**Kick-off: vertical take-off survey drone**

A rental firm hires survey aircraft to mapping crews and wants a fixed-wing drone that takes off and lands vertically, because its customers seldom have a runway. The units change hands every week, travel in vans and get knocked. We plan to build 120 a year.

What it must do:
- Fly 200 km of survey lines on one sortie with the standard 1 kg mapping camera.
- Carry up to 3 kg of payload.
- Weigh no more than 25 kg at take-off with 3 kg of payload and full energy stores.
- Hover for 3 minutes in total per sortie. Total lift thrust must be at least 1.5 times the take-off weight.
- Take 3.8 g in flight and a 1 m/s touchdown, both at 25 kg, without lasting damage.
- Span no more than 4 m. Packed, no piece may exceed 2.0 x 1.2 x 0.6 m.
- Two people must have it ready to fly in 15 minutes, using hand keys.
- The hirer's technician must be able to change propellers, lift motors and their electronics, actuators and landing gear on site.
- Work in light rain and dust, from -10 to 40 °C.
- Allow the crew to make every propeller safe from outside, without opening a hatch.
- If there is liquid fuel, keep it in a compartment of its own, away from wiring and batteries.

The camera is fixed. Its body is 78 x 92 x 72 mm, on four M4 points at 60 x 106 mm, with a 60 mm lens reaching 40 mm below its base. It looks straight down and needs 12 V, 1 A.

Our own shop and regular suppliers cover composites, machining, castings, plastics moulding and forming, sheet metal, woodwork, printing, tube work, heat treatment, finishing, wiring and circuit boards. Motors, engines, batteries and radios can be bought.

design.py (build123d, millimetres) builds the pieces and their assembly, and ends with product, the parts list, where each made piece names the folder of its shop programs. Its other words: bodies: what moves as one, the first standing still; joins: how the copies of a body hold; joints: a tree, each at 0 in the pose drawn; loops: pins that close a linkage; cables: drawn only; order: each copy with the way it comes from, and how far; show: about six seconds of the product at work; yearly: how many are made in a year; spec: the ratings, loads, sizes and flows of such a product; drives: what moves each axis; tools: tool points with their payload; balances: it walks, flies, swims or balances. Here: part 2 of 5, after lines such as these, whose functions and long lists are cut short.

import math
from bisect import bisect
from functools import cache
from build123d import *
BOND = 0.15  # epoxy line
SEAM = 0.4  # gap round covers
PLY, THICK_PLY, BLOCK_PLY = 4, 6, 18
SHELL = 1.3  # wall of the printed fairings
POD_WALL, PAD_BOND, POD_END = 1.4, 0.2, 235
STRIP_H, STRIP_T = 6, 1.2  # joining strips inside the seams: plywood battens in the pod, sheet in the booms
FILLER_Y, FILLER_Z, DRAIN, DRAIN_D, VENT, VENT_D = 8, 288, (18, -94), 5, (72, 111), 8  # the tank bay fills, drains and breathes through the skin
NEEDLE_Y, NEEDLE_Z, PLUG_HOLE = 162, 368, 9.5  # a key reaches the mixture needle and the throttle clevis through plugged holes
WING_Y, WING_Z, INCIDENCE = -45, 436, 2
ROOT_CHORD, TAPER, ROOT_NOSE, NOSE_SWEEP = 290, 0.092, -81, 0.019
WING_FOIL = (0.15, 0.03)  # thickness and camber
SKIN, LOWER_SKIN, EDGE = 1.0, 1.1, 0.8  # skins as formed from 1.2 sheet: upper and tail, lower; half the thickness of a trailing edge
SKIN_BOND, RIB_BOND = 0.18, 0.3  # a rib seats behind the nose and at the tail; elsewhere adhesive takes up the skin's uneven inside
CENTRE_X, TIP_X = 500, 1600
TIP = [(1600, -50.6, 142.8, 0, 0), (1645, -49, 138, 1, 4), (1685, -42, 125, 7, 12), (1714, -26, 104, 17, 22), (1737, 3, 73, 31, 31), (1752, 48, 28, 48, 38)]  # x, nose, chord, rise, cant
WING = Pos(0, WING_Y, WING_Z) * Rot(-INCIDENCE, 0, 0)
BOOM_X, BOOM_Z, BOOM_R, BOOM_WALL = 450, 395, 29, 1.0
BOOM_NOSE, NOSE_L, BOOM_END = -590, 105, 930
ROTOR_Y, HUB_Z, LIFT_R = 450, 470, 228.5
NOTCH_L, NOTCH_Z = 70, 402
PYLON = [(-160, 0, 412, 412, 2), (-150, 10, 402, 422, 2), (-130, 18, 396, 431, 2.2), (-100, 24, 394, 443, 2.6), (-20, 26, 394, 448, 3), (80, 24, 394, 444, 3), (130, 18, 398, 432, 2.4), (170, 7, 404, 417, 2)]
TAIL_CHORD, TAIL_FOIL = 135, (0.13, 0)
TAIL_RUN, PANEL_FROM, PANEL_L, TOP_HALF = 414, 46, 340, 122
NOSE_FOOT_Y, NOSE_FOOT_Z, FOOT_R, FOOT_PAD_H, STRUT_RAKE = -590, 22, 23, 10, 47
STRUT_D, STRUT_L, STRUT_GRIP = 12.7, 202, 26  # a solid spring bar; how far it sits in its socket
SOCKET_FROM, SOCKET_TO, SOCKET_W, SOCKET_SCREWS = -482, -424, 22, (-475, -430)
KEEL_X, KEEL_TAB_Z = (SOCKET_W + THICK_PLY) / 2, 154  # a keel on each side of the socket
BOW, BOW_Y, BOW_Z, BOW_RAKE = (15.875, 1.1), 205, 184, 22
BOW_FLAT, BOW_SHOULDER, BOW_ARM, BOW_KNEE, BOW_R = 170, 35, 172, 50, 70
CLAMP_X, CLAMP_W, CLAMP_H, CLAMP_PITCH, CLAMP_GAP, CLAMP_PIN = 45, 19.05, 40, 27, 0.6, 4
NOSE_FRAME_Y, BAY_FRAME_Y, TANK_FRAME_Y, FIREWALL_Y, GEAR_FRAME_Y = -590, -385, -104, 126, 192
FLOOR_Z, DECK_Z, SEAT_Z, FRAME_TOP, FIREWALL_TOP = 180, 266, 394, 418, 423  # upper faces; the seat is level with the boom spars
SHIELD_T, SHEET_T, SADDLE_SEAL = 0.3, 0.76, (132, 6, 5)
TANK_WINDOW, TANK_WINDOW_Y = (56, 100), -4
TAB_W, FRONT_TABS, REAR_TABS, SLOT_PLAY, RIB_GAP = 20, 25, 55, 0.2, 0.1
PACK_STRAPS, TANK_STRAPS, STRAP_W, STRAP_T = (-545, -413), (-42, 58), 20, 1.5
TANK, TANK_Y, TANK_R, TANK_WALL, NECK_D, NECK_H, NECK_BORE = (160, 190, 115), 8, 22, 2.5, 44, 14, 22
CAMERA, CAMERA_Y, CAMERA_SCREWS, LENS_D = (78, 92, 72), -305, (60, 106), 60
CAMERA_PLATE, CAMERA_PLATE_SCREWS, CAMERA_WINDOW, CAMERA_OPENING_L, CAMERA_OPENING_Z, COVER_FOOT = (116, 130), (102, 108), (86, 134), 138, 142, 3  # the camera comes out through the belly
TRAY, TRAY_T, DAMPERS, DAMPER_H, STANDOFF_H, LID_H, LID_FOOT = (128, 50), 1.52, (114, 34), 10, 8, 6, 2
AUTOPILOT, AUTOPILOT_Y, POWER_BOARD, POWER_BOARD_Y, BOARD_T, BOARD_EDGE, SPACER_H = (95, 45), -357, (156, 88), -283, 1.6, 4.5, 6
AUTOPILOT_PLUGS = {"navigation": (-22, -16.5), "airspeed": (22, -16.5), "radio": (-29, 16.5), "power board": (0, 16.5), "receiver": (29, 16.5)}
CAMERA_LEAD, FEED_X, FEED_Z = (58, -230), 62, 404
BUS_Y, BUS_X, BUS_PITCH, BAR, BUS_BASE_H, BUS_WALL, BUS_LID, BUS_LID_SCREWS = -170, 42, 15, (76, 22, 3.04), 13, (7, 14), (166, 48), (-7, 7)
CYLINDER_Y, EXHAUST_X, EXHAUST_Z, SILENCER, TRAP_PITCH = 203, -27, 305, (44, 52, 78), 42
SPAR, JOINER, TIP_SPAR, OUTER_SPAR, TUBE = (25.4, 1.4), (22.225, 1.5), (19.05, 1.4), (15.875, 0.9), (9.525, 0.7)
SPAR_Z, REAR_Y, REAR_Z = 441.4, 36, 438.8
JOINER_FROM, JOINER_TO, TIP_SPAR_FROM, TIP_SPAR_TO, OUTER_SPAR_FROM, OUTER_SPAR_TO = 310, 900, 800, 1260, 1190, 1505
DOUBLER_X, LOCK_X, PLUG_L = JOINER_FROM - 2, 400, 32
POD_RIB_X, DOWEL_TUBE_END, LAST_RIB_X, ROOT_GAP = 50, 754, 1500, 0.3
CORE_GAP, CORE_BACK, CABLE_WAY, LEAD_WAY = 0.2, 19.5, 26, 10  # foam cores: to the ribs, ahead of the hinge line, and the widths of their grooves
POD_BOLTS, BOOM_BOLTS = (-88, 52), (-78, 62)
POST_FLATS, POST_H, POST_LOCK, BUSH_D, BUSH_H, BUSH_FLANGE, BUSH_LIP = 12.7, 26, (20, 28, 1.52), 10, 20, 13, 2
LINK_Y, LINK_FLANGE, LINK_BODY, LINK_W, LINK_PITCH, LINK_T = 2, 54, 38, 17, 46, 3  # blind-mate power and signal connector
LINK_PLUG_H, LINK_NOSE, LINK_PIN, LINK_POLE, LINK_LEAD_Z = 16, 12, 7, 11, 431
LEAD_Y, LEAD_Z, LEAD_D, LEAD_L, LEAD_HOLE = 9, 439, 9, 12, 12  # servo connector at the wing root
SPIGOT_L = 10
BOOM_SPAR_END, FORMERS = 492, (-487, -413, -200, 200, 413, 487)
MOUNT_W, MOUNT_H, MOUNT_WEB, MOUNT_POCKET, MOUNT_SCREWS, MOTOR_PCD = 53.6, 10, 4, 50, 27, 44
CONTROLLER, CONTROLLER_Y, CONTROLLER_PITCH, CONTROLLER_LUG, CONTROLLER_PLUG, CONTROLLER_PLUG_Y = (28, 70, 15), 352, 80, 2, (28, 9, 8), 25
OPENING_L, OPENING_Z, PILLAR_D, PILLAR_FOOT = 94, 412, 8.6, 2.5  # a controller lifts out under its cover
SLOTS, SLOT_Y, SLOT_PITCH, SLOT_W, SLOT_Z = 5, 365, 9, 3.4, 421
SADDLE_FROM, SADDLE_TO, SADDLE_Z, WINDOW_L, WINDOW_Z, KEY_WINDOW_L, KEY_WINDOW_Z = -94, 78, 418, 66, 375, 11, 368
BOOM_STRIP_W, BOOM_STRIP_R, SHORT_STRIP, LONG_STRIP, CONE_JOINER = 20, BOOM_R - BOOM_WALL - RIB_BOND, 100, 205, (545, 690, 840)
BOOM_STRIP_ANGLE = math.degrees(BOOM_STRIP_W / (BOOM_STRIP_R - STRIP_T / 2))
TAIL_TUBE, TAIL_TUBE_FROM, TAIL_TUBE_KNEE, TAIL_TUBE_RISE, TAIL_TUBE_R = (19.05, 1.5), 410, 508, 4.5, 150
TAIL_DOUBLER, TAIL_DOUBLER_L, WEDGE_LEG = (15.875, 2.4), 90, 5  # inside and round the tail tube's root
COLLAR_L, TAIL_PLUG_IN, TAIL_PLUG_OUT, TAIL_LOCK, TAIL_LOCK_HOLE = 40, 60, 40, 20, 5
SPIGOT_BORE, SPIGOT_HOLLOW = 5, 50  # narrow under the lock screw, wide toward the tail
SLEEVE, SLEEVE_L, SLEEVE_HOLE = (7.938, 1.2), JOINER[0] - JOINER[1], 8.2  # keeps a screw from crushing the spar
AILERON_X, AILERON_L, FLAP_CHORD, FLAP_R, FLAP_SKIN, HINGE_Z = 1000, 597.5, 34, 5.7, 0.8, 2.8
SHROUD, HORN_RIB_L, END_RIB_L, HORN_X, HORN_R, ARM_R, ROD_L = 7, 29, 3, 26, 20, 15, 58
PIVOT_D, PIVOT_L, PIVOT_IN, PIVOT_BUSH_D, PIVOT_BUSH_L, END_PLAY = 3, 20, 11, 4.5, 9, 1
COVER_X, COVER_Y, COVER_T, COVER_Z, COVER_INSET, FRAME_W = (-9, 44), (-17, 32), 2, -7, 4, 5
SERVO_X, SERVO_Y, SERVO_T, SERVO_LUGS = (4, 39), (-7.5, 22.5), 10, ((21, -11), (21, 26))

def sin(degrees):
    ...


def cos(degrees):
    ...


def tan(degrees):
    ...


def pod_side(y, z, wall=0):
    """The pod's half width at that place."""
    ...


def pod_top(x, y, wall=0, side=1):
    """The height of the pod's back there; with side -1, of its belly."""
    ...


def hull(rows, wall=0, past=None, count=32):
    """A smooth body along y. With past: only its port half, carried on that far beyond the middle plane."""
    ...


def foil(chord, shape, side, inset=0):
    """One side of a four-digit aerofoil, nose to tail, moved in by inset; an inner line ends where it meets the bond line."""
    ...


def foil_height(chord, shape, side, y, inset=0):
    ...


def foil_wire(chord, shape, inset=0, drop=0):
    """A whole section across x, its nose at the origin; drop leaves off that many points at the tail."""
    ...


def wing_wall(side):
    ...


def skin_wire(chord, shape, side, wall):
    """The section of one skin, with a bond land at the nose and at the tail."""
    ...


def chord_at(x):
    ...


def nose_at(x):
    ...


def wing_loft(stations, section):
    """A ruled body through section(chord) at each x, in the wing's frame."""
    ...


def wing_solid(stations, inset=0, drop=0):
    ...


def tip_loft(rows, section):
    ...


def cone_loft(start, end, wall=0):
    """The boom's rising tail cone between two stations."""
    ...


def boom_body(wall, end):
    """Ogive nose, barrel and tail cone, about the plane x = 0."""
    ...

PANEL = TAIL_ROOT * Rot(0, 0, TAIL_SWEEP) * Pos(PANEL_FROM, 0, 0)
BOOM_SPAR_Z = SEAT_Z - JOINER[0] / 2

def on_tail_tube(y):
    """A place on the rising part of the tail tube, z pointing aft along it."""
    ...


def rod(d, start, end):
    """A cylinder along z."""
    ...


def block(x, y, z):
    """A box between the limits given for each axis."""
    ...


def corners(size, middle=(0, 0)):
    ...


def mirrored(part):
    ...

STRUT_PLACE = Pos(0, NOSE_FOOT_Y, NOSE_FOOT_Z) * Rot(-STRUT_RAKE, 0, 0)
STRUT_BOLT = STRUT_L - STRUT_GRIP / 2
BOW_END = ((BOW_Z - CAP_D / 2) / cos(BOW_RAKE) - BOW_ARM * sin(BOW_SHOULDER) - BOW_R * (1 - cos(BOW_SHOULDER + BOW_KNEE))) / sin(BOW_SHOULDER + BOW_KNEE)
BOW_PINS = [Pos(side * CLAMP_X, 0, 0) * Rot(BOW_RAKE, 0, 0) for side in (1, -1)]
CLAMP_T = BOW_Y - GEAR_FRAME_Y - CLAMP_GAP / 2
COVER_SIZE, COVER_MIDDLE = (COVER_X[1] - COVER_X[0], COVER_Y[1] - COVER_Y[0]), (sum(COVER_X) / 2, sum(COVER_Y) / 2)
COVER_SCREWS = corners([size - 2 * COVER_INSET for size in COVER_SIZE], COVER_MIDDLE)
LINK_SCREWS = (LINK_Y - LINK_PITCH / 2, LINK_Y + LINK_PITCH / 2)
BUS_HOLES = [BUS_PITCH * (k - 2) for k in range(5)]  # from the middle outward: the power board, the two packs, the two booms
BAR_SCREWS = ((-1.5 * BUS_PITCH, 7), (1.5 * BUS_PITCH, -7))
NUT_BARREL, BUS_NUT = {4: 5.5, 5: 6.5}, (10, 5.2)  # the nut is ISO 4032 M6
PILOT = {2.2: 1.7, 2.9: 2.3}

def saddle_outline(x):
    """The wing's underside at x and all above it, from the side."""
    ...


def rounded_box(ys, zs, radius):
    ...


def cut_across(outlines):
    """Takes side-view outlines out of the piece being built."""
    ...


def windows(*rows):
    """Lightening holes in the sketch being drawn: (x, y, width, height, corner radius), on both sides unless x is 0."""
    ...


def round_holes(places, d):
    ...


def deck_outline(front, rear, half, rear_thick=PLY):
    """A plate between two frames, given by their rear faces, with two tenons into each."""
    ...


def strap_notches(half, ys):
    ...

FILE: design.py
def make_keel():  # takes the nose leg's moment to both frames and to the belly; x is the aircraft's y
    front, rear, top = NOSE_FRAME_Y, BAY_FRAME_Y - PLY, FLOOR_Z - THICK_PLY
    belly = [(y, pod_top(KEEL_X + THICK_PLY / 2, y, POD_WALL + RIB_GAP, -1)) for y in (front + (rear - front) * k / 6 for k in range(7))]
    bolt = (STRUT_PLACE * Pos(0, 0, STRUT_BOLT)).position
    with BuildPart() as keel:
        with BuildSketch():
            with BuildLine():
                Spline(belly)
                Polyline(belly[-1], (rear, top), (front, top), belly[0])
            make_face()
            with Locations(((front + rear) / 2, KEEL_TAB_Z)):
                Rectangle(rear - front + 2 * PLY, TAB_W)
            with Locations(*[(y, top) for y in PACK_STRAPS]):
                RectangleRounded(STRAP_W + 2, 2 * STRAP_T + 2, 1, mode=Mode.SUBTRACT)
            round_holes([(bolt.Y, bolt.Z)], 4.2)
        extrude(amount=THICK_PLY / 2, both=True)
    return keel.part


def make_payload_shelf():
    with BuildPart() as shelf:
        with BuildSketch():
            add(deck_outline(BAY_FRAME_Y, TANK_FRAME_Y, 80))
            round_holes(corners(CAMERA_PLATE_SCREWS, (0, CAMERA_Y)), NUT_BARREL[4] + 0.1)
            windows((0, CAMERA_Y, *CAMERA_WINDOW, 8), (36, -172, 52, 90, 16))
        extrude(amount=PLY / 2, both=True)
    return shelf.part


def make_camera_plate():
    with BuildPart() as plate:
        with BuildSketch():
            RectangleRounded(*CAMERA_PLATE, 8)
            round_holes([(0, 0)], LENS_D + 8)
            round_holes(corners(CAMERA_SCREWS) + corners(CAMERA_PLATE_SCREWS), 4.4)
        extrude(amount=PLY / 2, both=True)
    return plate.part


def make_avionics_deck():
    with BuildPart() as deck:
        with BuildSketch():
            add(deck_outline(BAY_FRAME_Y, TANK_FRAME_Y, 84))
            windows((0, POWER_BOARD_Y, 124, 56, 12), (0, AUTOPILOT_Y, 84, 26, 10), (0, -133, 110, 26, 12))
            round_holes(corners(DAMPERS, (0, AUTOPILOT_Y)), NUT_BARREL[4] + 0.1)
            round_holes(board_holes(POWER_BOARD, POWER_BOARD_Y), PILOT[2.9])
            round_holes([CAMERA_LEAD], 10)
        extrude(amount=PLY / 2, both=True)
    return deck.part


def make_tank_floor():
    with BuildPart() as floor:
        with BuildSketch():
            add(deck_outline(TANK_FRAME_Y, FIREWALL_Y, 88, THICK_PLY))
            strap_notches(TANK[0] / 2, TANK_STRAPS)
            windows((0, TANK_Y, 110, 66, 20), (0, TANK_Y - 80, 90, 30, 14), (0, TANK_Y + 80, 90, 30, 14))
            round_holes([VENT], VENT_D)
        extrude(amount=PLY / 2, both=True)
    return floor.part


def make_wing_deck():  # from skin to skin: the tank bay's ceiling
    front, rear = TANK_FRAME_Y, FIREWALL_Y - THICK_PLY
    edge = [(pod_side(y, SEAT_Z, POD_WALL + RIB_GAP), y) for y in (front + (rear - front) * k / 6 for k in range(7))]
    with BuildPart() as deck:
        with BuildSketch():
            with BuildLine():
                for side in (1, -1):
                    Spline([(side * x, y) for x, y in edge])
                for x, y in (edge[0], edge[-1]):
                    Line((-x, y), (x, y))
            make_face()
            add(deck_outline(TANK_FRAME_Y, FIREWALL_Y, 84, THICK_PLY))
            windows((0, TANK_WINDOW_Y, *TANK_WINDOW, 20))
            round_holes(corners(TANK_WINDOW, (0, TANK_WINDOW_Y)), PILOT[2.2])
            round_holes([(side * POD_RIB_X, y) for side in (1, -1) for y in POD_BOLTS], 5.5)
            round_holes([(side * POD_RIB_X, y) for side in (1, -1) for y in LINK_SCREWS], PILOT[2.9])
        extrude(amount=THICK_PLY / 2, both=True)
    return deck.part


def make_tank_lid():  # over the stopper and its hoses; carries the bubble trap
    with BuildPart() as lid:
        with BuildSketch():
            RectangleRounded(*[size + 10 for size in TANK_WINDOW], 5)
            round_holes(corners(TANK_WINDOW), 2.6)
            round_holes([(side * TRAP_PITCH / 2, 0) for side in (1, -1)], 4.4)
        extrude(amount=SHEET_T / 2, both=True)
    return lid.part


def board_holes(size, y=0):
    """One at each corner, and on a long board one in the middle of each long side."""
    across, along = [side - 2 * BOARD_EDGE for side in size]
    return corners((across, along), (0, y)) + [(0, y - along / 2), (0, y + along / 2)] * (across > 120)


def make_avionics_tray():
    with BuildPart() as tray:
        with BuildSketch():
            RectangleRounded(*TRAY, 6)
            round_holes(corners(DAMPERS), 4.4)
            round_holes(board_holes(AUTOPILOT), 4.2)
        extrude(amount=TRAY_T / 2, both=True)
    return tray.part


def make_autopilot_lid():  # keeps drips, dust and draught off the sensors; the board's upper face is z = 0
    inside, skirt = [size + 1.4 for size in AUTOPILOT], SEAM + TRAY_T - STANDOFF_H - BOARD_T
    with BuildPart() as lid:
        with BuildSketch(Plane.XY.offset(skirt)):
            RectangleRounded(*[size + 2 * SHELL for size in inside], 2 + SHELL)
        extrude(amount=LID_H + SHELL - skirt)
        with BuildSketch(Plane.XY.offset(skirt)):
            RectangleRounded(*inside, 2)
        extrude(amount=LID_H - skirt, mode=Mode.SUBTRACT)
        with Locations(*board_holes(AUTOPILOT)):
            add(rod(8.6, 0, LID_H))
            add(rod(6.2, LID_FOOT, LID_H + SHELL), mode=Mode.SUBTRACT)
            add(rod(3.4, 0, LID_FOOT), mode=Mode.SUBTRACT)
        with BuildSketch(Plane.XY.offset(LID_H)):
            with Locations(*AUTOPILOT_PLUGS.values()):
                RectangleRounded(15, 7, 1)
        extrude(amount=SHELL, mode=Mode.SUBTRACT)
    return lid.part


def bare_board(size):
    with BuildPart() as board:
        with BuildSketch():
            RectangleRounded(*size, 2)
            round_holes(board_holes(size), 3.2)
        extrude(amount=BOARD_T)
    return board.part


def make_autopilot_board():
    return bare_board(AUTOPILOT)


def make_power_board():
    return bare_board(POWER_BOARD)


def make_bus_bar():
    with BuildPart() as bar:
        with BuildSketch():
            RectangleRounded(BAR[0], BAR[1], 3)
            round_holes([(x, 0) for x in BUS_HOLES], 6.6)
            round_holes(BAR_SCREWS, 3.2)
        extrude(amount=BAR[2] / 2, both=True)
    return bar.part


def make_bus_base():  # insulates the bars and keeps their nuts from turning; no clamp force passes through it
    with BuildPart() as base:
        with BuildSketch():
            RectangleRounded(2 * BUS_X + BAR[0] + 2, BAR[1] + 2, 3)
        extrude(amount=BUS_BASE_H)
        with Locations((0, 0, BUS_BASE_H)):
            Box(BUS_WALL[0], BAR[1] + 2, BUS_WALL[1], align=(Align.CENTER, Align.CENTER, Align.MIN))  # between the poles
        with BuildSketch(Plane.XY.offset(BUS_BASE_H)):
            with Locations(*[(side * BUS_X + x, 0) for side in (1, -1) for x in BUS_HOLES]):
                RegularPolygon(BUS_NUT[0] / 2 + 0.15, 6, major_radius=False, rotation=90)
        extrude(amount=-BUS_NUT[1], mode=Mode.SUBTRACT)
        with Locations([(side * BUS_X + x, 0, BUS_BASE_H) for side in (1, -1) for x in BUS_HOLES]):
            Hole(7 / 2, 11)
        with Locations([(side * (BUS_X + x), y, BUS_BASE_H) for side in (1, -1) for x, y in BAR_SCREWS] + [(0, y, BUS_BASE_H + BUS_WALL[1]) for y in BUS_LID_SCREWS]):
            Hole(PILOT[2.9] / 2, 10)
    return base.part


def make_bus_lid():  # covers all the bare copper; its underside is z = 0
    skirt = BUS_WALL[1] + BUS_BASE_H - 4
    with BuildPart() as lid:
        with BuildSketch(Plane.XY.offset(-skirt)):
            RectangleRounded(*BUS_LID, 3)
        extrude(amount=skirt + SHELL)
        with BuildSketch():
            RectangleRounded(*[size - 2 * SHELL for size in BUS_LID], 3 - SHELL)
        extrude(amount=-skirt, mode=Mode.SUBTRACT)
        for side in (1, -1):
            for x in BUS_HOLES:
                with BuildSketch(Plane.XZ):
                    with Locations((side * (BUS_X + x), -skirt)):
                        SlotOverall(2 * (skirt - 3), 8, rotation=90)  # for a lead
                extrude(amount=BUS_LID[1] * (-1 if x > 0 else 1), mode=Mode.SUBTRACT)
        with Locations([(0, y, 0) for y in BUS_LID_SCREWS]):
            Hole(3.2 / 2)
    return lid.part


def tank_body(wall=0):
    with BuildPart() as body:
        Box(*[size - 2 * wall for size in TANK])
        fillet(body.edges(), TANK_R - wall)
        add(rod(NECK_D - 2 * wall, 0, TANK[2] / 2 + NECK_H - wall))
        fillet(body.edges().sort_by(Axis.Z)[-1], 6 - wall)
        fillet([edge for edge in body.edges().filter_by(GeomType.CIRCLE) if edge.is_closed and abs(edge.arc_center.Z - TANK[2] / 2 + wall) < 0.1], 3 + wall)
    return body.part


def make_fuel_tank():  # 3 litres
    with BuildPart() as tank:
        add(tank_body())
        add(tank_body(TANK_WALL), mode=Mode.SUBTRACT)
        add(rod(NECK_BORE, 0, TANK[2]), mode=Mode.SUBTRACT)
    return tank.part


def round_tube(stock, length):
    with BuildPart() as tube:
        with BuildSketch():
            Circle(stock[0] / 2)
            Circle(stock[0] / 2 - stock[1], mode=Mode.SUBTRACT)
        extrude(amount=length)
    return tube.part


def make_nose_strut():
    with BuildPart() as strut:
        add(rod(STRUT_D, 0, STRUT_L))
        with Locations(Pos(0, 0, STRUT_BOLT) * Rot(0, 90, 0)):
            Hole(4.2 / 2)
    return strut.part


SOCKET_TOP, SOCKET_CHIN = FLOOR_Z - THICK_PLY, (STRUT_PLACE * Pos(0, SOCKET_W / 2, STRUT_L - STRUT_GRIP)).position
SOCKET_OUTLINE = [(SOCKET_FROM, SOCKET_TOP), (SOCKET_FROM, SOCKET_CHIN.Z + (SOCKET_CHIN.Y - SOCKET_FROM) * tan(STRUT_RAKE)), (SOCKET_CHIN.Y, SOCKET_CHIN.Z),
                  (SOCKET_TO, SOCKET_CHIN.Z + (SOCKET_TO - SOCKET_CHIN.Y) / tan(STRUT_RAKE)), (SOCKET_TO, SOCKET_TOP)]


def make_strut_socket():
    mouth = STRUT_PLACE * Pos(0, 0, STRUT_L - STRUT_GRIP)
    with BuildPart() as socket:
        with BuildSketch(Plane.YZ):
            Polygon(*SOCKET_OUTLINE, align=None)
        extrude(amount=SOCKET_W / 2, both=True)
        with Locations(mouth * Rot(180, 0, 0)):
            CounterSinkHole(12.8 / 2, 14 / 2, STRUT_GRIP + 0.5, 90)
        with Locations(STRUT_PLACE * Pos(0, 0, STRUT_BOLT) * Rot(0, 90, 0)):
            Hole(4.2 / 2)
        with Locations([(0, y, SOCKET_TOP) for y in SOCKET_SCREWS]):
            Hole(4 / 2, 11)
            Hole(3.3 / 2, 13.5)
    return socket.part


def make_nose_foot():
    strut = Pos(0, -NOSE_FOOT_Y, -FOOT_PAD_H) * STRUT_PLACE
    with BuildPart() as foot:
        with BuildSketch(Plane.XZ):
            Polygon((0, 0), (FOOT_R - 1, 0), (FOOT_R, 1), (FOOT_R, 4), (10, 8), (5, 16), (0, 16), align=None)
        revolve(axis=Axis.Z)
        with Locations(strut):
            add(rod(STRUT_D + 4, -3, 20))
            add(rod(STRUT_D + 0.2, 0, 30), mode=Mode.SUBTRACT)
    return foot.part


def bow_path():
    """The port half of the bow's centre line, from its middle."""
    with BuildLine() as path:
        flat = Line((0, 0), (BOW_FLAT / 2, 0))
        shoulder = JernArc(flat @ 1, flat % 1, BOW_R, -BOW_SHOULDER)
        arm = Line(shoulder @ 1, shoulder @ 1 + (shoulder % 1) * BOW_ARM)
        knee = JernArc(arm @ 1, arm % 1, BOW_R, -BOW_KNEE)
        Line(knee @ 1, knee @ 1 + (knee % 1) * BOW_END)
    return path.wire()


def make_rear_bow():
    with BuildPart() as bow:
        with BuildSketch(Plane.YZ):
            Circle(BOW[0] / 2)
            Circle(BOW[0] / 2 - BOW[1], mode=Mode.SUBTRACT)
        sweep(path=bow_path())
        mirror(about=Plane.YZ)
        with Locations(BOW_PINS):
            Hole(CLAMP_PIN / 2 + 0.05, BOW[0])
    return bow.part


def make_bow_clamp():  # one of two like halves
    with BuildPart() as clamp:
        with BuildSketch(Plane.YZ):
            with Locations((CLAMP_GAP / 2, 0)):
                Rectangle(CLAMP_T, CLAMP_H, align=(Align.MIN, Align.CENTER))
            Circle(BOW[0] / 2, mode=Mode.SUBTRACT)
        extrude(amount=CLAMP_W / 2, both=True)
        with Locations([Pos(0, 0, side * CLAMP_PITCH / 2) * Rot(90, 0, 0) for side in (1, -1)]):
            Hole(5.5 / 2)
        with Locations(Rot(90, 0, 0)):
            Hole(CLAMP_PIN / 2)  # a pin keeps the bow from turning
    return clamp.part


def make_post():  # M5 through; carries the wing, the booms and the engine
    with BuildPart() as post:
        with BuildSketch():
            RegularPolygon(POST_FLATS / 2, 6, major_radius=False)  # for a spanner
        extrude(amount=POST_H)
        Hole(5 / 2)
    return post.part


def make_post_lock():  # bonded round a post's foot, so that the wing screw can't turn it
    with BuildPart() as plate:
        with BuildSketch():
            RectangleRounded(*POST_LOCK[:2], 2)
            RegularPolygon(POST_FLATS / 2 + 0.1, 6, major_radius=False, mode=Mode.SUBTRACT)
        extrude(amount=POST_LOCK[2] / 2, both=True)
    return plate.part


# ---------------------------------------------------------------- control surfaces

HINGE_SWEEP = math.degrees(math.atan(TAPER - NOSE_SWEEP))
AILERON_FLAT = Pos(AILERON_X, nose_at(AILERON_X) + chord_at(AILERON_X) - FLAP_CHORD / cos(HINGE_SWEEP)) * Rot(0, 0, -HINGE_SWEEP)  # the hinge line in the wing's plan
AILERON = AILERON_FLAT * Pos(0, 0, HINGE_Z) * Rot(-math.degrees(math.asin(HINGE_Z / FLAP_CHORD)), 0, 0)
RUDDERVATOR = Pos(-BOND, TAIL_CHORD - FLAP_CHORD, 0)  # in the panel's frame
RUDDERVATOR_L = PANEL_L + 2 * BOND - 2 * END_PLAY
FLAP_EDGE = 0.6
FLAP_WEDGE = math.degrees(math.asin(FLAP_R / math.hypot(FLAP_CHORD, FLAP_EDGE)) - math.atan(FLAP_EDGE / FLAP_CHORD))
FLAP_FROM = END_PLAY + HORN_RIB_L + BOND


def wing_height(x, y, side, inset=0):
    return foil_height(chord_at(x), WING_FOIL, side, y - nose_at(x), inset)


def servo_place(hinge, underside):
    """The servo's axis, ROD_L ahead of a hinge, so that its cover lies flush; underside gives z from x and y."""
    spots = [(hinge * Pos(HORN_X + COVER_MIDDLE[0], y - ROD_L, 0)).position for y in (COVER_Y[0] + 7, COVER_Y[1] - 7)]
    a, b = [(hinge.inverse() * Pos(p.X, p.Y, underside(p.X, p.Y))).position for p in spots]
    rise = (b.Z - a.Z) / (b.Y - a.Y)
    return hinge * Pos(HORN_X, -ROD_L, a.Z - rise * (ROD_L + a.Y)) * Rot(math.degrees(math.atan(rise)), 0, 0) * Pos(0, 0, -COVER_Z)


WING_SERVO = servo_place(AILERON, lambda x, y: wing_height(x, y, -1))
TAIL_SERVO = servo_place(RUDDERVATOR, lambda x, y: foil_height(TAIL_CHORD, TAIL_FOIL, -1, y))


def cover_opening(servo, turn):
    middle = (servo * Pos(*COVER_MIDDLE, COVER_Z)).position
    return rounded_box(*[(-size / 2 - SEAM, size / 2 + SEAM) for size in COVER_SIZE], 3 + SEAM).moved(Pos(middle.X, middle.Y) * Rot(0, 0, turn))


def flap_outline(radius):
    """A round nose and a straight wedge; x is the hinge frame's y."""
    shoulder, end = (radius * sin(FLAP_WEDGE), radius * cos(FLAP_WEDGE)), min(FLAP_CHORD, (radius - 0.01) / sin(FLAP_WEDGE))
    edge = (radius - end * sin(FLAP_WEDGE)) / cos(FLAP_WEDGE)
    with BuildSketch() as section:
        with BuildLine():
            ThreePointArc(shoulder, (-radius, 0), (shoulder[0], -shoulder[1]))
            Polyline(shoulder, (end, edge), (end, -edge), (shoulder[0], -shoulder[1]))
        make_face()
    return section.sketch


def flap_skin_length(length):
    return length - HORN_RIB_L - END_RIB_L - 2 * BOND


def flap_skin(length):
    with BuildPart() as skin:
        with BuildSketch(Plane.YZ):
            add(flap_outline(FLAP_R))
            add(flap_outline(FLAP_R - FLAP_SKIN), mode=Mode.SUBTRACT)
            split(bisect_by=Plane.ZX.offset(BOND / 2))
        extrude(amount=flap_skin_length(length) / 2, both=True)
    return skin.part


def make_aileron_skin():
    return flap_skin(AILERON_L)


def make_ruddervator_skin():
    return flap_skin(RUDDERVATOR_L)


def make_aileron_tube():
    return round_tube(TUBE, flap_skin_length(AILERON_L))


def make_ruddervator_tube():
    return round_tube(TUBE, flap_skin_length(RUDDERVATOR_L))


def flap_rib(length):
    """Closes a control surface: a plug for its tube, a tongue between its skins and a hole for the pivot pin."""
    with BuildPart() as rib:
        extrude(Plane.YZ * flap_outline(FLAP_R), length, dir=(1, 0, 0))
        with BuildSketch(Plane.YZ.offset(length)):
            add(flap_outline(FLAP_R - FLAP_SKIN - BOND))
            with Locations((TUBE[0] / 2 + 1, 0)):
                Rectangle(19, 20, align=(Align.MIN, Align.CENTER), mode=Mode.INTERSECT)
            Circle(TUBE[0] / 2 - TUBE[1] - 0.1)
        extrude(amount=SPIGOT_L + 2)
        with Locations(Rot(0, -90, 0)):
            Hole(PIVOT_D / 2 + 0.05, PIVOT_IN)
    return rib.part


def make_end_rib():
    return flap_rib(END_RIB_L)


def make_right_hand_horn_rib():
    with BuildPart() as rib:
        add(flap_rib(HORN_RIB_L))
        with BuildSketch(Plane.YZ.offset(HORN_X - END_PLAY)):
            Polygon((-2.4, -3), (-2.8, -HORN_R), (2.6, -HORN_R - 1), (15, -2), align=None)
            with Locations((0, -HORN_R)):
                Circle(3)
                Circle(2.1 / 2, mode=Mode.SUBTRACT)
        extrude(amount=1, both=True)
        with BuildSketch(Plane.YZ.offset(HORN_X - END_PLAY)):
            Polygon((-2.4, -3), (-2.6, -11), (9, -11), (15, -2), align=None)  # thicker above the clevis
        extrude(amount=2, both=True)
    return rib.part


def make_left_hand_horn_rib():
    return mirrored(make_right_hand_horn_rib())


def make_right_hand_servo_cover():
    seat = COVER_Z + COVER_T
    with BuildPart() as cover:
        with BuildSketch(Plane.XY.offset(COVER_Z)):
            with Locations(COVER_MIDDLE):
                RectangleRounded(*COVER_SIZE, 3)
            SlotOverall(22, 3.2, rotation=90, mode=Mode.SUBTRACT)  # for the arm
            round_holes(COVER_SCREWS, 2.4)
        extrude(amount=COVER_T)
        with Locations(*SERVO_LUGS):
            add(rod(5.5, seat, -0.75))
            add(rod(PILOT[2.2], COVER_Z + 0.75, 0), mode=Mode.SUBTRACT)
    return cover.part


def make_left_hand_servo_cover():
    return mirrored(make_right_hand_servo_cover())


def servo_frame(room):
    """Bonded inside the skin; the cover lies in its rebate."""
    with BuildPart() as frame:
        with BuildSketch(Plane.XY.offset(COVER_Z - 2)):
            with Locations(COVER_MIDDLE):
                RectangleRounded(*[size + 2 * FRAME_W for size in COVER_SIZE], 6)
                RectangleRounded(COVER_SIZE[0] - 5, COVER_SIZE[1] - 15, 2, mode=Mode.SUBTRACT)
                RectangleRounded(COVER_SIZE[0] - 17, COVER_SIZE[1] - 4, 2, mode=Mode.SUBTRACT)
            round_holes(COVER_SCREWS, PILOT[2.2])
        extrude(amount=10)
        with BuildSketch(Plane.XY.offset(COVER_Z + COVER_T)):
            with Locations(COVER_MIDDLE):
                RectangleRounded(*[size + SEAM for size in COVER_SIZE], 3)
        extrude(amount=-5, mode=Mode.SUBTRACT)
        add(room, mode=Mode.INTERSECT)
    return frame.part


def aileron_bay():
    return wing_solid([AILERON_X - 40, AILERON_X + 120], LOWER_SKIN + SKIN_BOND, 1)


def make_port_wing_servo_frame():
    return servo_frame(aileron_bay().moved(WING_SERVO.inverse()))


def make_starboard_wing_servo_frame():
    return mirrored(make_port_wing_servo_frame())


def make_starboard_tail_servo_frame():
    return servo_frame(Solid.extrude(Face(foil_wire(TAIL_CHORD, TAIL_FOIL, SKIN + BOND, 3)), (120, 0, 0)).moved(TAIL_SERVO.inverse()))


def make_port_tail_servo_frame():
    return mirrored(make_starboard_tail_servo_frame())


PIVOTS = {"pivot block": Rot(0, 90, 0), "wing tip": AILERON * Pos(AILERON_L + 2 * END_PLAY, 0, 0) * Rot(0, -90, 0), "tail foot": PANEL * RUDDERVATOR * Rot(0, 90, 0),
          "tail corner": PANEL * RUDDERVATOR * Pos(RUDDERVATOR_L + 2 * END_PLAY, 0, 0) * Rot(0, -90, 0)}


def pivot_seat(place):
    """Reamed seat for a pivot bush, whose flange looks along the place's z."""
    with Locations(place):
        CounterSinkHole(PIVOT_BUSH_D / 2, PIVOT_BUSH_D / 2 + 0.3, PIVOT_BUSH_L + 0.5, 90)


def make_port_pivot_block():
    with BuildPart() as pivot:
        add(block((-14, 0), (-SHROUD - PLY - 8, 20), (-15, 15)))
        add(aileron_bay().moved(AILERON.inverse()), mode=Mode.INTERSECT)
        pivot_seat(PIVOTS["pivot block"])
    return pivot.part


def make_starboard_pivot_block():
    return mirrored(make_port_pivot_block())


# ---------------------------------------------------------------- wing

OUTER_X = CENTRE_X + ROOT_GAP
END_RIB_X, ROOT_RIB_X = CENTRE_X + 0.1 - PLY / 2, CENTRE_X + 0.2 + PLY / 2
WEB_L = AILERON_L - SPIGOT_L - 2
RIB_FLAT = Pos(-WING_Y, -WING_Z)  # from the aircraft's side view to a rib's own
WING_BOLTS = [(side * x, y) for side in (1, -1) for x, ys in ((POD_RIB_X, POD_BOLTS), (BOOM_X, BOOM_BOLTS)) for y in ys]
BUSH_TOP = SEAT_Z + POST_H + BUSH_H


def on_wing(x, y, side):
    """Where an upright line meets the upper or lower skin, in the wing's frame; z points out along that line."""
    place = WING.inverse() * Pos(x, y, WING_Z)
    place *= Pos(0, 0, (wing_height(x, place.position.Y, side) - place.position.Z) / cos(INCIDENCE))
    return place if side > 0 else place * Rot(180, 0, 0)


def over_screw(x, y):
    """On the upper skin over a wing screw, square to the skin."""
    at = on_wing(x, y, 1).position
    slope = math.degrees(math.atan(wing_height(x, at.Y + 0.5, 1) - wing_height(x, at.Y - 0.5, 1)))
    return Pos(at) * Pos(0, -SKIN / 2 * tan(slope), -SKIN / 2 * tan(slope) ** 2) * Rot(slope, 0, 0)


def centre_holes(side):
    if side > 0:
        return [(over_screw(x, y), PLUG_HOLE) for x, y in WING_BOLTS]
    return [(on_wing(x, y, side), BUSH_D + 0.5) for x, y in WING_BOLTS] + [(on_wing(way * LOCK_X, WING_Y, side), 11) for way in (1, -1)]


def link_windows():
    y = on_wing(0, LINK_Y, -1).position.Y
    return [rounded_box((x - LINK_W / 2 - 1, x + LINK_W / 2 + 1), (y - LINK_BODY / 2 - 1.5, y + LINK_BODY / 2 + 1.5), 2) for x in (-BOOM_X, -POD_RIB_X, POD_RIB_X, BOOM_X)]


def outer_openings(side):
    bay = {"aileron bay": rounded_box((0, AILERON_L + 40), (-SHROUD, 60), 3.2).moved(AILERON_FLAT)}
    return bay if side > 0 else {**bay, "servo opening": cover_opening(WING_SERVO, -HINGE_SWEEP)}


def wing_blank(stations, side):
    return wing_loft(stations, lambda chord: skin_wire(chord, WING_FOIL, side, wing_wall(side)))


def cut_through(outlines):
    """Takes plan outlines out of the piece being built."""
    for outline in outlines:
        add(Solid.extrude(outline.moved(Pos(0, 0, -50)), (0, 0, 100)), mode=Mode.SUBTRACT)


def centre_skin(side):
    with BuildPart() as skin:
        add(wing_blank([-CENTRE_X, 0, CENTRE_X], side))
        cut_through(link_windows() if side < 0 else [])
        for place, d in centre_holes(side):
            with Locations(place):
                Hole(d / 2, 5)
    return skin.part


def make_centre_upper_skin():
    return centre_skin(1)


def make_centre_lower_skin():
    return centre_skin(-1)


@cache
def outer_skin(side):
    with BuildPart() as skin:
        add(wing_blank([OUTER_X, TIP_X], side))
        cut_through(outer_openings(side).values())
    return skin.part


def make_port_upper_skin():
    return outer_skin(1)


def make_port_lower_skin():
    return outer_skin(-1)


def make_starboard_upper_skin():
    return mirrored(outer_skin(1))


def make_starboard_lower_skin():
    return mirrored(outer_skin(-1))


def rib_outline(x, thick, spar=None, lightening=()):
    """A rib about the spar's station: x aft, y up. It stops at the rear web beside the aileron."""
    outboard = x + thick / 2
    tilt = Rot(0, 0, -INCIDENCE)
    line = lambda side, bond: foil(chord_at(outboard), WING_FOIL, side, wing_wall(side) + bond)[:23]
    inside = lambda side: [seat if 2 < k < 8 or k > 18 else clear for k, (seat, clear) in enumerate(zip(line(side, SKIN_BOND), line(side, RIB_BOND)))]
    upper, lower = ([(tilt * Pos(nose_at(outboard) + y, z)).position for y, z in inside(side)] for side in (1, -1))
    with BuildSketch() as rib:
        with BuildLine():
            Spline(upper[:0:-1] + [(upper[0] + lower[0]) / 2] + lower[1:])
            Line(upper[-1], lower[-1])
        make_face()
        if x > AILERON_X:
            with Locations(tilt * Pos((AILERON_FLAT * Pos((outboard - AILERON_X) / cos(HINGE_SWEEP), -SHROUD - PLY)).position.Y - 0.05, 0)):
                Rectangle(100, 50, align=(Align.MIN, Align.CENTER), mode=Mode.SUBTRACT)
        if spar:
            with Locations((0, SPAR_Z - WING_Z)):
                Rectangle(spar[0] + SLOT_PLAY, spar[0] + SLOT_PLAY, mode=Mode.SUBTRACT)
                if spar == OUTER_SPAR:  # too close under the skin for a closed hole
                    Rectangle(spar[0] + SLOT_PLAY, spar[0], align=(Align.CENTER, Align.MIN), mode=Mode.SUBTRACT)
        for y in lightening:
            high, low = (wing_height(outboard, y, side, SKIN) for side in (1, -1))
            round_holes([tilt * Pos(y, (high + low) / 2)], round(high - low - 10))
    return rib.sketch


def rib_hole(y, z, d):
    round_holes([RIB_FLAT * Pos(y, z)], d)


def thin_rib(x, spar, lightening, lead=None, tube=True):
    with BuildPart() as rib:
        with BuildSketch():
            add(rib_outline(x, PLY, spar, lightening))
            if tube:
                rib_hole(REAR_Y, REAR_Z, TUBE[0] + SLOT_PLAY)
            if lead:
                rib_hole(LEAD_Y, LEAD_Z, lead)
        extrude(amount=PLY / 2, both=True)
    return rib.part


def make_centre_end_rib():
    return thin_rib(END_RIB_X, SPAR, (-42, 31, 104), LEAD_HOLE)


def make_root_rib():
    return thin_rib(ROOT_RIB_X, JOINER, (-42, 31, 104), LEAD_D + SLOT_PLAY)


def make_fifth_rib():
    return thin_rib(LAST_RIB_X, OUTER_SPAR, (-24, 21, 39), None, False)


def bolt_rib(x, bolts):
    """A thick rib that takes two wing screws and the connector between them."""
    half, relief, seat = SPAR[0] / 2 + SLOT_PLAY / 2, 3.3, BUSH_TOP - WING_Z
    with BuildPart() as rib:
        with BuildSketch():
            add(rib_outline(x, BLOCK_PLY, SPAR))
            round_holes(corners((2 * half, 2 * (half - relief)), (0, SPAR_Z - WING_Z)), 2 * relief)  # the cutter clears the corners
            rib_hole(REAR_Y, REAR_Z, TUBE[0] + SLOT_PLAY)
            with Locations((LINK_Y - WING_Y, SEAT_Z + POST_H + LINK_PLUG_H - WING_Z - 15)):
                RectangleRounded(LINK_BODY + 2 * BOND, 30, relief, mode=Mode.SUBTRACT)
        extrude(amount=BLOCK_PLY / 2, both=True)
        with Locations([Pos(y - WING_Y, seat - BUSH_LIP, 0) * Rot(-90, 0, 0) for y in bolts]):
            add(rod(BUSH_D, -30, 0), mode=Mode.SUBTRACT)
            add(rod(BUSH_FLANGE, 0, 30), mode=Mode.SUBTRACT)
    return rib.part


def make_pod_rib():
    return bolt_rib(POD_RIB_X, POD_BOLTS)


def make_boom_rib():
    return bolt_rib(BOOM_X, BOOM_BOLTS)


CORE_PLACE = Pos(0, WING_Y, WING_Z)  # the cores are drawn about the spar's station, square to the aircraft
CORE_SPANS = {"middle": (BLOCK_PLY / 2 + CORE_GAP - POD_RIB_X, POD_RIB_X - BLOCK_PLY / 2 - CORE_GAP), "centre": (POD_RIB_X + BLOCK_PLY / 2 + CORE_GAP, BOOM_X - BLOCK_PLY / 2 - CORE_GAP),
              "outer": (ROOT_RIB_X + PLY / 2 + CORE_GAP, LAST_RIB_X - PLY / 2 - CORE_GAP)}
CORE_R, CORE_HOLE = 5, 12  # inside corners; the way of the lock screw


def core_section(x):
    """The inside of the skins at x, less the epoxy line."""
    return foil_wire(chord_at(x), WING_FOIL, LOWER_SKIN + BOND, 1).moved(Rot(-INCIDENCE, 0, 0) * Pos(x, nose_at(x), 0))


def core_stations(kind):
    start, end = CORE_SPANS[kind]
    return [start, 0, end] if start < 0 else [start, end]

def core_plan(kind):
    """A core from above. An outer one stops short of the aileron, and is notched for the servo and its lead."""
    start, end = CORE_SPANS[kind]
    rear = lambda x: nose_at(x) + chord_at(x) - (FLAP_CHORD + CORE_BACK if kind == "outer" else 0.1 * ROOT_CHORD)
    with BuildSketch() as plan:
        Polygon((start, ROOT_NOSE - 20), (end, ROOT_NOSE - 20), (end, rear(end)), (start, rear(start)), align=None)
        if kind == "outer":
            with Locations(AILERON_FLAT * Pos(HORN_X + COVER_X[1] + FRAME_W + 1, COVER_Y[0] - FRAME_W - 2 - ROD_L)):
                RectangleRounded(COVER_SIZE[0] + 2 * FRAME_W + 32, 100, CORE_R, align=(Align.MAX, Align.MIN), mode=Mode.SUBTRACT)
    return plan.sketch.face()


def core_slots(kind):
    """Each slot of a core: its name, the side that it opens to (1 up), where it ends, its y and width, and the z of its floor."""
    far = CORE_SPANS[kind][1] + 20
    spar = lambda name, stock, end, y=WING_Y, z=SPAR_Z: (name, 1, end, y - WING_Y, stock[0] + 2 * BOND, z - WING_Z - stock[0] / 2 - BOND)
    if kind == "outer":
        return [spar("joiner", JOINER, JOINER_TO + CORE_R), spar("tip spar", TIP_SPAR, TIP_SPAR_TO + CORE_R), spar("outer spar", OUTER_SPAR, far),
                spar("dowel tube", TUBE, DOWEL_TUBE_END + CORE_R, REAR_Y, REAR_Z), ("servo lead", -1, AILERON_X, LEAD_Y - WING_Y, LEAD_WAY, LEAD_Z - WING_Z + LEAD_D / 2 + 0.5)]
    cables = ("cables", -1, far, LINK_Y - WING_Y, CABLE_WAY, LINK_LEAD_Z - WING_Z + 4)
    return [spar("spar", SPAR, far), spar("rear spar", TUBE, far, REAR_Y, REAR_Z), *[cables] * (kind == "centre")]


@cache
def wing_core(kind):
    """Rigid foam, bonded to both skins and the spars: it keeps the skins from buckling and backs the seam at the nose."""
    start = CORE_SPANS[kind][0] - 20
    with BuildPart() as core:
        add(Solid.make_loft([core_section(x) for x in core_stations(kind)], True))
        extrude(core_plan(kind), 50, both=True, mode=Mode.INTERSECT)
        for _, side, end, y, width, floor in core_slots(kind):
            with BuildSketch(Plane.XY.offset(floor)):
                with Locations(((start + end) / 2, y)):
                    RectangleRounded(end - start, width, min(CORE_R, width / 2 - 0.1))
            extrude(amount=40 * side, mode=Mode.SUBTRACT)
        if kind == "centre":
            with Locations((LOCK_X, 0, 0)):
                Hole(CORE_HOLE / 2, 40)
    return core.part


def make_middle_core():
    return wing_core("middle")


def make_port_centre_core():
    return wing_core("centre")


def make_starboard_centre_core():
    return mirrored(wing_core("centre"))


def make_port_outer_core():
    return wing_core("outer")


def make_starboard_outer_core():
    return mirrored(wing_core("outer"))


def make_wing_bush():
    with BuildPart() as bush:
        add(rod(BUSH_D - 0.1, 0, BUSH_H))
        chamfer(bush.edges().sort_by(Axis.Z)[0], 0.5)
        add(rod(BUSH_FLANGE - 0.4, BUSH_H - BUSH_LIP, BUSH_H))
        Hole(5.5 / 2)
    return bush.part


def square_tube(stock, start, end, holes=()):
    """Along x; holes: (x, diameter, wall: 1 upper, -1 lower, 0 both)."""
    with BuildPart() as tube:
        with BuildSketch(Plane.YZ.offset(start)):
            Rectangle(stock[0], stock[0])
            Rectangle(stock[0] - 2 * stock[1], stock[0] - 2 * stock[1], mode=Mode.SUBTRACT)
        extrude(amount=end - start)
        for x, d, wall in holes:
            with Locations((x, 0, wall * stock[0] / 2)):
                Hole(d / 2, stock[0] / (2 if wall else 1))
    return tube.part


CENTRE_SPAR_HOLES = [(side * LOCK_X, 5.5, -1) for side in (1, -1)]
JOINER_HOLES = [(LOCK_X - JOINER_FROM, 5.5, -1)]


def make_centre_spar():
    return square_tube(SPAR, -CENTRE_X, CENTRE_X, CENTRE_SPAR_HOLES)


def make_spar_doubler():
    return square_tube(JOINER, -DOUBLER_X, DOUBLER_X)


def make_wing_joiner():
    return square_tube(JOINER, 0, JOINER_TO - JOINER_FROM, JOINER_HOLES)


def make_tip_spar():
    return square_tube(TIP_SPAR, 0, TIP_SPAR_TO - TIP_SPAR_FROM)


def make_outer_spar():
    return square_tube(OUTER_SPAR, 0, OUTER_SPAR_TO - OUTER_SPAR_FROM)


def make_joiner_plug():  # M5 across, for the lock screw
    with BuildPart() as plug:
        Box(PLUG_L, TIP_SPAR[0], TIP_SPAR[0])
        Hole(5 / 2)
    return plug.part


DOWEL_TUBE_L = DOWEL_TUBE_END - OUTER_X


def make_rear_spar():
    return round_tube(TUBE, 2 * CENTRE_X)


def make_dowel_tube():
    return round_tube(TUBE, DOWEL_TUBE_L)


def rear_web(length, height):
    """Closes the skins ahead of a control surface; height(x, side) is their inside."""
    xs = [length * k / 4 for k in range(5)]
    with BuildPart() as web:
        with BuildSketch():
            Polygon(*[(x, height(x, -1)) for x in xs], *[(x, height(x, 1)) for x in xs[::-1]], align=None)
        extrude(amount=PLY / 2, both=True)
    return web.part


def make_aileron_web():
    return rear_web(WEB_L, lambda x, side: wing_height(*tuple((AILERON_FLAT * Pos(x, -SHROUD)).position)[:2], side, wing_wall(side) + RIB_GAP))


@cache
def make_port_wing_tip():
    root = Pos(TIP_X + BOND, nose_at(TIP_X), 0)
    inward = -AILERON.x_axis.direction * SPIGOT_L
    rows = [(TIP_X + BOND, *TIP[0][1:]), *TIP[1:]]
    with BuildPart() as tip:
        add(tip_loft(rows, lambda chord: foil_wire(chord, WING_FOIL)))
        add(tip_loft([(TIP_X + 3, *TIP[0][1:]), *TIP[1:4]], lambda chord: foil_wire(chord, WING_FOIL, SHELL + 0.2, 8)), mode=Mode.SUBTRACT)
        add(Solid.extrude(Face(foil_wire(TIP[0][2], WING_FOIL, LOWER_SKIN + SKIN_BOND, 7).moved(root)), inward))
        add(Solid.extrude(Face(foil_wire(TIP[0][2], WING_FOIL, LOWER_SKIN + SKIN_BOND + SHELL, 9).moved(Pos(-inward / 2) * root)), inward * 2), mode=Mode.SUBTRACT)
        with Locations(PIVOTS["wing tip"]):
            add(rod(8, 1 - PIVOT_BUSH_L, 0))
        pivot_seat(PIVOTS["wing tip"])
    return tip.part


def make_starboard_wing_tip():
    return mirrored(make_port_wing_tip())


# ---------------------------------------------------------------- booms; both are alike

MOTOR_BOLTS = corners([MOTOR_PCD * cos(45)] * 2)
TAIL_PLUG = on_tail_tube(BOOM_END)
TAIL_TUBE_BACK = 1.5  # the tube ends this far inside the boom
LEAD_HOLE_Y = 150
BOOM_SCREWS = [(way * ROTOR_Y + end * MOUNT_SCREWS, 4.2) for way in (1, -1) for end in (1, -1)] + [(y, 5.3) for y in BOOM_BOLTS]
BOOM_SPAR_HOLES = ([(y, d, 1) for y, d in BOOM_SCREWS] + [(y, SLEEVE_HOLE if y < TAIL_TUBE_FROM else d, -1) for y, d in BOOM_SCREWS] + [(LEAD_HOLE_Y, 10, 1)]
                   + [(y, 2.4, 1) for y in (*LINK_SCREWS, *[way * CONTROLLER_Y + end * CONTROLLER_PITCH / 2 for way in (1, -1) for end in (1, -1)])])


def controller_opening(gap=0):
    return rounded_box((gap - OPENING_L / 2, OPENING_L / 2 - gap), (OPENING_Z + gap, BOOM_Z + BOOM_R + 15), 3.3 - gap)


def boom_openings():
    top, bottom = BOOM_Z + BOOM_R + 15, BOOM_Z - BOOM_R - 15
    lock = (TAIL_PLUG * Pos(0, 11.5, -TAIL_LOCK)).position
    cuts = {"wing saddle": rounded_box((SADDLE_FROM, SADDLE_TO), (SADDLE_Z, top), 4), "tail lock": rounded_box((lock.Y - 5, lock.Y + 5), (bottom, lock.Z + 0.8), 1.7)}
    for name, way in (("front", -1), ("rear", 1)):
        cuts[f"{name} motor notch"] = rounded_box((way * ROTOR_Y - NOTCH_L / 2, way * ROTOR_Y + NOTCH_L / 2), (NOTCH_Z, top), 3.3)
        cuts[f"{name} screw window"] = rounded_box((way * ROTOR_Y - WINDOW_L / 2, way * ROTOR_Y + WINDOW_L / 2), (bottom, WINDOW_Z), 3.3)
        cuts[f"{name} controller opening"] = controller_opening().moved(Pos(way * CONTROLLER_Y, 0))
    for name, y in zip(("front", "rear"), BOOM_BOLTS):
        cuts[f"{name} post window"] = rounded_box((y - KEY_WINDOW_L / 2, y + KEY_WINDOW_L / 2), (bottom, KEY_WINDOW_Z), 1.7)  # for a key
    return cuts


@cache
def boom_blank():
    with BuildPart() as shell:
        add(boom_body(0, BOOM_END))
        add(boom_body(BOOM_WALL, BOOM_END + 2), mode=Mode.SUBTRACT)
        split(bisect_by=Plane.YZ.offset(BOND / 2))
    return shell.part


@cache
def make_port_boom_half():
    with BuildPart() as shell:
        add(boom_blank())
        cut_across(boom_openings().values())
    return shell.part


def make_starboard_boom_half():
    return mirrored(make_port_boom_half())


def boom_strip(length):
    """Laps the two halves inside their seam; along z, about the boom's axis."""
    with BuildPart() as strip:
        with BuildSketch(Plane.XZ.rotated((0, 0, 90 - BOOM_STRIP_ANGLE / 2))):
            with Locations((BOOM_STRIP_R - STRIP_T / 2, 0)):
                Rectangle(STRIP_T, length)
        revolve(axis=Axis.Z, revolution_arc=BOOM_STRIP_ANGLE)
    return strip.part


def make_short_boom_strip():
    return boom_strip(SHORT_STRIP)


def make_long_boom_strip():
    return boom_strip(LONG_STRIP)


def make_cone_joiner():  # both joining strips of the tail cone, on three rings that ride on the tail tube
    start, end, wall = CONE_JOINER[0], CONE_JOINER[-1], BOOM_WALL + PAD_BOND
    with BuildPart() as waste:
        add(cone_loft(start - 1, end + 1, wall + STRIP_T))
        with GridLocations(BOOM_STRIP_W + 40, 0, 2, 1):
            add(block((-20, 20), (start - 1, end + 1), (350, 450)))
        for y in CONE_JOINER:
            add(block((-60, 60), (y - 2, y + 2) if y in (start, end) else (y - 1, y + 1), (340, 460)), mode=Mode.SUBTRACT)
    with BuildPart() as joiner:
        add(cone_loft(start, end, wall))
        add(waste.part, mode=Mode.SUBTRACT)
        with Locations(TAIL_PLUG):
            Hole(TAIL_TUBE[0] / 2 + 0.1, BOOM_END)
    return joiner.part


PILLAR_SEAT = SEAT_Z + CONTROLLER_LUG + PILLAR_FOOT


def make_controller_cover():  # flush with the boom; its two screws hold the controller too
    slots = [SLOT_Y - CONTROLLER_Y + (k - SLOTS // 2) * SLOT_PITCH for k in range(SLOTS)]
    with BuildPart() as cover:
        with BuildSketch(Plane.XZ):
            with Locations((0, BOOM_Z)):
                Circle(BOOM_R)
                Circle(BOOM_R - SHELL, mode=Mode.SUBTRACT)
        extrude(amount=OPENING_L / 2, both=True)
        add(Solid.extrude(controller_opening(SEAM).moved(Location(Plane.YZ.offset(-50))), (100, 0, 0)), mode=Mode.INTERSECT)
        cut_across([rounded_box((y - SLOT_W / 2, y + SLOT_W / 2), (SLOT_Z, SLOT_Z + 10), SLOT_W / 2 - 0.05) for y in slots])
        with GridLocations(0, CONTROLLER_PITCH, 1, 2):
            add(rod(PILLAR_D, PILLAR_SEAT - PILLAR_FOOT, BOOM_Z + BOOM_R - 0.7))
            add(rod(6.2, PILLAR_SEAT, BOOM_Z + BOOM_R + 1), mode=Mode.SUBTRACT)
            add(rod(3.2, SEAT_Z, PILLAR_SEAT), mode=Mode.SUBTRACT)
    return cover.part


def make_pylon():
    with BuildPart() as pylon:
        add(hull(PYLON, count=16))
        add(hull(PYLON, SHELL, count=16) & block((-40, 40), (PYLON[0][0], PYLON[-2][0] - 8), (0, 500)), mode=Mode.SUBTRACT)
        cut_across([saddle_outline(BOOM_X - 25)])
        add(block((-40, 40), (-200, 200), (350, BOOM_Z + 8)), mode=Mode.SUBTRACT)
        with Locations(Pos(0, 0, BOOM_Z) * Rot(90, 0, 0)):
            Cylinder(BOOM_R + BOND, 500, mode=Mode.SUBTRACT)
    return pylon.part


def make_boom_spar():
    return square_tube(JOINER, -BOOM_SPAR_END, BOOM_SPAR_END, BOOM_SPAR_HOLES)


def make_crush_sleeve():
    return round_tube(SLEEVE, SLEEVE_L)


def make_boom_former():
    with BuildPart() as former:
        with BuildSketch():
            Circle(BOOM_R - BOOM_WALL - SLOT_PLAY)
            with Locations((0, BOOM_SPAR_Z - BOOM_Z)):
                Rectangle(JOINER[0] + SLOT_PLAY, JOINER[0] + SLOT_PLAY, mode=Mode.SUBTRACT)
            with Locations((0, 8.5)):
                SlotOverall(40, 11, mode=Mode.SUBTRACT)  # cables and cooling air
        extrude(amount=PLY / 2, both=True)
    return former.part


def make_motor_mount():  # its top is z = 0
    channel = SEAT_Z - NOTCH_Z
    with BuildPart() as mount:
        with BuildSketch():
            RectangleRounded(MOUNT_W, NOTCH_L - 0.4, 2)
        extrude(amount=-MOUNT_H)
        with BuildSketch(Plane.XY.offset(channel)):
            Rectangle(JOINER[0] + 0.1, NOTCH_L)  # sits astride the spar
        extrude(amount=-MOUNT_H, mode=Mode.SUBTRACT)
        with BuildSketch(Plane.XY.offset(-MOUNT_WEB)):
            with GridLocations(60, 0, 2, 1):
                RectangleRounded(40, MOUNT_POCKET, 5)
        extrude(amount=-MOUNT_H, mode=Mode.SUBTRACT)
        Hole(14 / 2)
        with Locations(*MOTOR_BOLTS):
            Hole(4.5 / 2)
        with GridLocations(0, 2 * MOUNT_SCREWS, 1, 2):
            Hole(4 / 2)
    return mount.part


TAIL_TUBE_LEG = TAIL_TUBE_R * tan(TAIL_TUBE_RISE / 2)
TAIL_TUBE_RUNS = (TAIL_TUBE_KNEE - TAIL_TUBE_FROM - TAIL_TUBE_LEG, (BOOM_END - TAIL_TUBE_KNEE) / cos(TAIL_TUBE_RISE) - TAIL_TUBE_LEG - TAIL_TUBE_BACK)


def make_tail_tube():
    with BuildPart() as tube:
        with BuildLine(Plane.YZ):
            level = Line((TAIL_TUBE_FROM, BOOM_SPAR_Z), (TAIL_TUBE_FROM + TAIL_TUBE_RUNS[0], BOOM_SPAR_Z))
            knee = JernArc((TAIL_TUBE_FROM + level.length, BOOM_SPAR_Z), (1, 0), TAIL_TUBE_R, TAIL_TUBE_RISE)
            end = (TAIL_PLUG * Pos(0, 0, -TAIL_TUBE_BACK)).position
            Line((TAIL_TUBE_KNEE + TAIL_TUBE_LEG * cos(TAIL_TUBE_RISE), BOOM_SPAR_Z + TAIL_TUBE_LEG * sin(TAIL_TUBE_RISE)), (end.Y, end.Z))
        with BuildSketch(Plane((0, TAIL_TUBE_FROM, BOOM_SPAR_Z), z_dir=(0, 1, 0))):
            Circle(TAIL_TUBE[0] / 2)
            Circle(TAIL_TUBE[0] / 2 - TAIL_TUBE[1], mode=Mode.SUBTRACT)
        sweep()
        with Locations([(0, ROTOR_Y + end * MOUNT_SCREWS, BOOM_SPAR_Z) for end in (1, -1)]):
            Hole(4.2 / 2, TAIL_TUBE[0])
        with Locations(TAIL_PLUG * Pos(0, 0, -TAIL_LOCK) * Rot(-90, 0, 0)):
            add(rod(TAIL_LOCK_HOLE, 0, TAIL_TUBE[0]), mode=Mode.SUBTRACT)
    return tube.part


DOUBLER_HOLES = [ROTOR_Y + end * MOUNT_SCREWS - TAIL_TUBE_FROM for end in (-1, 1)]


def make_tail_doubler():  # bonded inside the tail tube where the motor mount's screws pass
    with BuildPart() as tube:
        add(round_tube(TAIL_DOUBLER, TAIL_DOUBLER_L))
        with Locations([Pos(0, 0, z) * Rot(90, 0, 0) for z in DOUBLER_HOLES]):
            Hole(4.2 / 2)
    return tube.part


def make_tube_wedge():  # four fill the corners between the round tube and the square spar, for the bond
    corner = JOINER[0] / 2 - JOINER[1] - 0.1
    with BuildPart() as wedge:
        with BuildSketch():
            with Locations((corner, corner)):
                Rectangle(WEDGE_LEG, WEDGE_LEG, align=(Align.MAX, Align.MAX))
            Circle(TAIL_TUBE[0] / 2 + 0.1, mode=Mode.SUBTRACT)
        extrude(amount=BOOM_SPAR_END - TAIL_TUBE_FROM)
    return wedge.part


TAIL_LOCK_SEAT, SPIGOT_KEY_SEAT = [TAIL_PLUG * Pos(0, 0, z) * Rot(-90, 0, 0) * Pos(0, 0, 11) for z in (-TAIL_LOCK, TAIL_PLUG_OUT / 2)]


def make_tail_collar():
    with BuildPart() as collar:
        add(cone_loft(BOOM_END - COLLAR_L, BOOM_END, BOOM_WALL + BOND))
        with Locations(TAIL_PLUG):
            Hole(TAIL_TUBE[0] / 2 + 0.1, 2 * COLLAR_L)
        with Locations(TAIL_LOCK_SEAT):
            Hole(TAIL_LOCK_HOLE / 2, 5)
            add(rod(8.4, 0, 5), mode=Mode.SUBTRACT)
    return collar.part


SPIGOT_D = TAIL_TUBE[0] - 2 * TAIL_TUBE[1] - 0.25


def make_tail_spigot():  # M4 across for the lock screw, and in line with it M3 for the screw that keys it to the foot
    with BuildPart() as spigot:
        add(rod(SPIGOT_D, -TAIL_PLUG_IN, TAIL_PLUG_OUT))
        chamfer(spigot.edges().filter_by(GeomType.CIRCLE), 1)
        with Locations(Pos(0, 0, -TAIL_PLUG_IN) * Rot(180, 0, 0)):
            CounterBoreHole(SPIGOT_BORE / 2, LEAD_D / 2 + 0.1, LEAD_L + 0.5)
        add(rod(LEAD_D + 0.2, TAIL_PLUG_OUT - SPIGOT_HOLLOW, TAIL_PLUG_OUT), mode=Mode.SUBTRACT)
        with Locations(Pos(0, 0, -TAIL_LOCK) * Rot(-90, 0, 0)):
            add(rod(4, 0, SPIGOT_D), mode=Mode.SUBTRACT)
        with Locations(Pos(0, 0, TAIL_PLUG_OUT / 2) * Rot(-90, 0, 0)):
            add(rod(3, 0, SPIGOT_D), mode=Mode.SUBTRACT)
    return spigot.part


# ---------------------------------------------------------------- tail

PANEL_CHORD = TAIL_CHORD - FLAP_CHORD - SHROUD
TOP_SPAR_L = 2 * (TOP_HALF + 8)
PANEL_SPAR_L = PANEL_L + 2 * 8


def tail_skin(length, side, chord=TAIL_CHORD):
    with BuildPart() as skin:
        extrude(Face(skin_wire(TAIL_CHORD, TAIL_FOIL, side, SKIN)), length / 2, both=True)
        if chord < TAIL_CHORD:
            split(bisect_by=Plane.XZ.offset(-chord))
    return skin.part


def make_tail_top_skin():
    return tail_skin(2 * TOP_HALF, 1)


def make_tail_outer_skin():
    return tail_skin(PANEL_L, 1, PANEL_CHORD)


def tail_opening():
    return cover_opening(Pos(-PANEL_L / 2, 0, 0) * TAIL_SERVO, 0)


def make_starboard_tail_inner_skin():
    with BuildPart() as skin:
        add(tail_skin(PANEL_L, -1, PANEL_CHORD))
        cut_through([tail_opening()])
    return skin.part


def make_port_tail_inner_skin():
    return mirrored(make_starboard_tail_inner_skin())


def make_tail_spar():
    return round_tube(TUBE, PANEL_SPAR_L)


def make_top_spar():
    return round_tube(TUBE, TOP_SPAR_L)


def make_tail_web():
    return rear_web(PANEL_L, lambda x, side: foil_height(TAIL_CHORD, TAIL_FOIL, side, PANEL_CHORD, SKIN + RIB_GAP))


def tail_hollow():
    """The room inside a tail fitting, between the spar and the web."""
    upper = [Vector(0, y, foil_height(TAIL_CHORD, TAIL_FOIL, 1, y, SKIN + BOND + SHELL)) for y in (24, 42, 60, 78)]
    lower = [Vector(0, p.Y, -p.Z) for p in upper]
    return Wire([Edge.make_spline(upper), Edge.make_line(upper[-1], lower[-1]), Edge.make_spline(lower), Edge.make_line(lower[0], upper[0])])
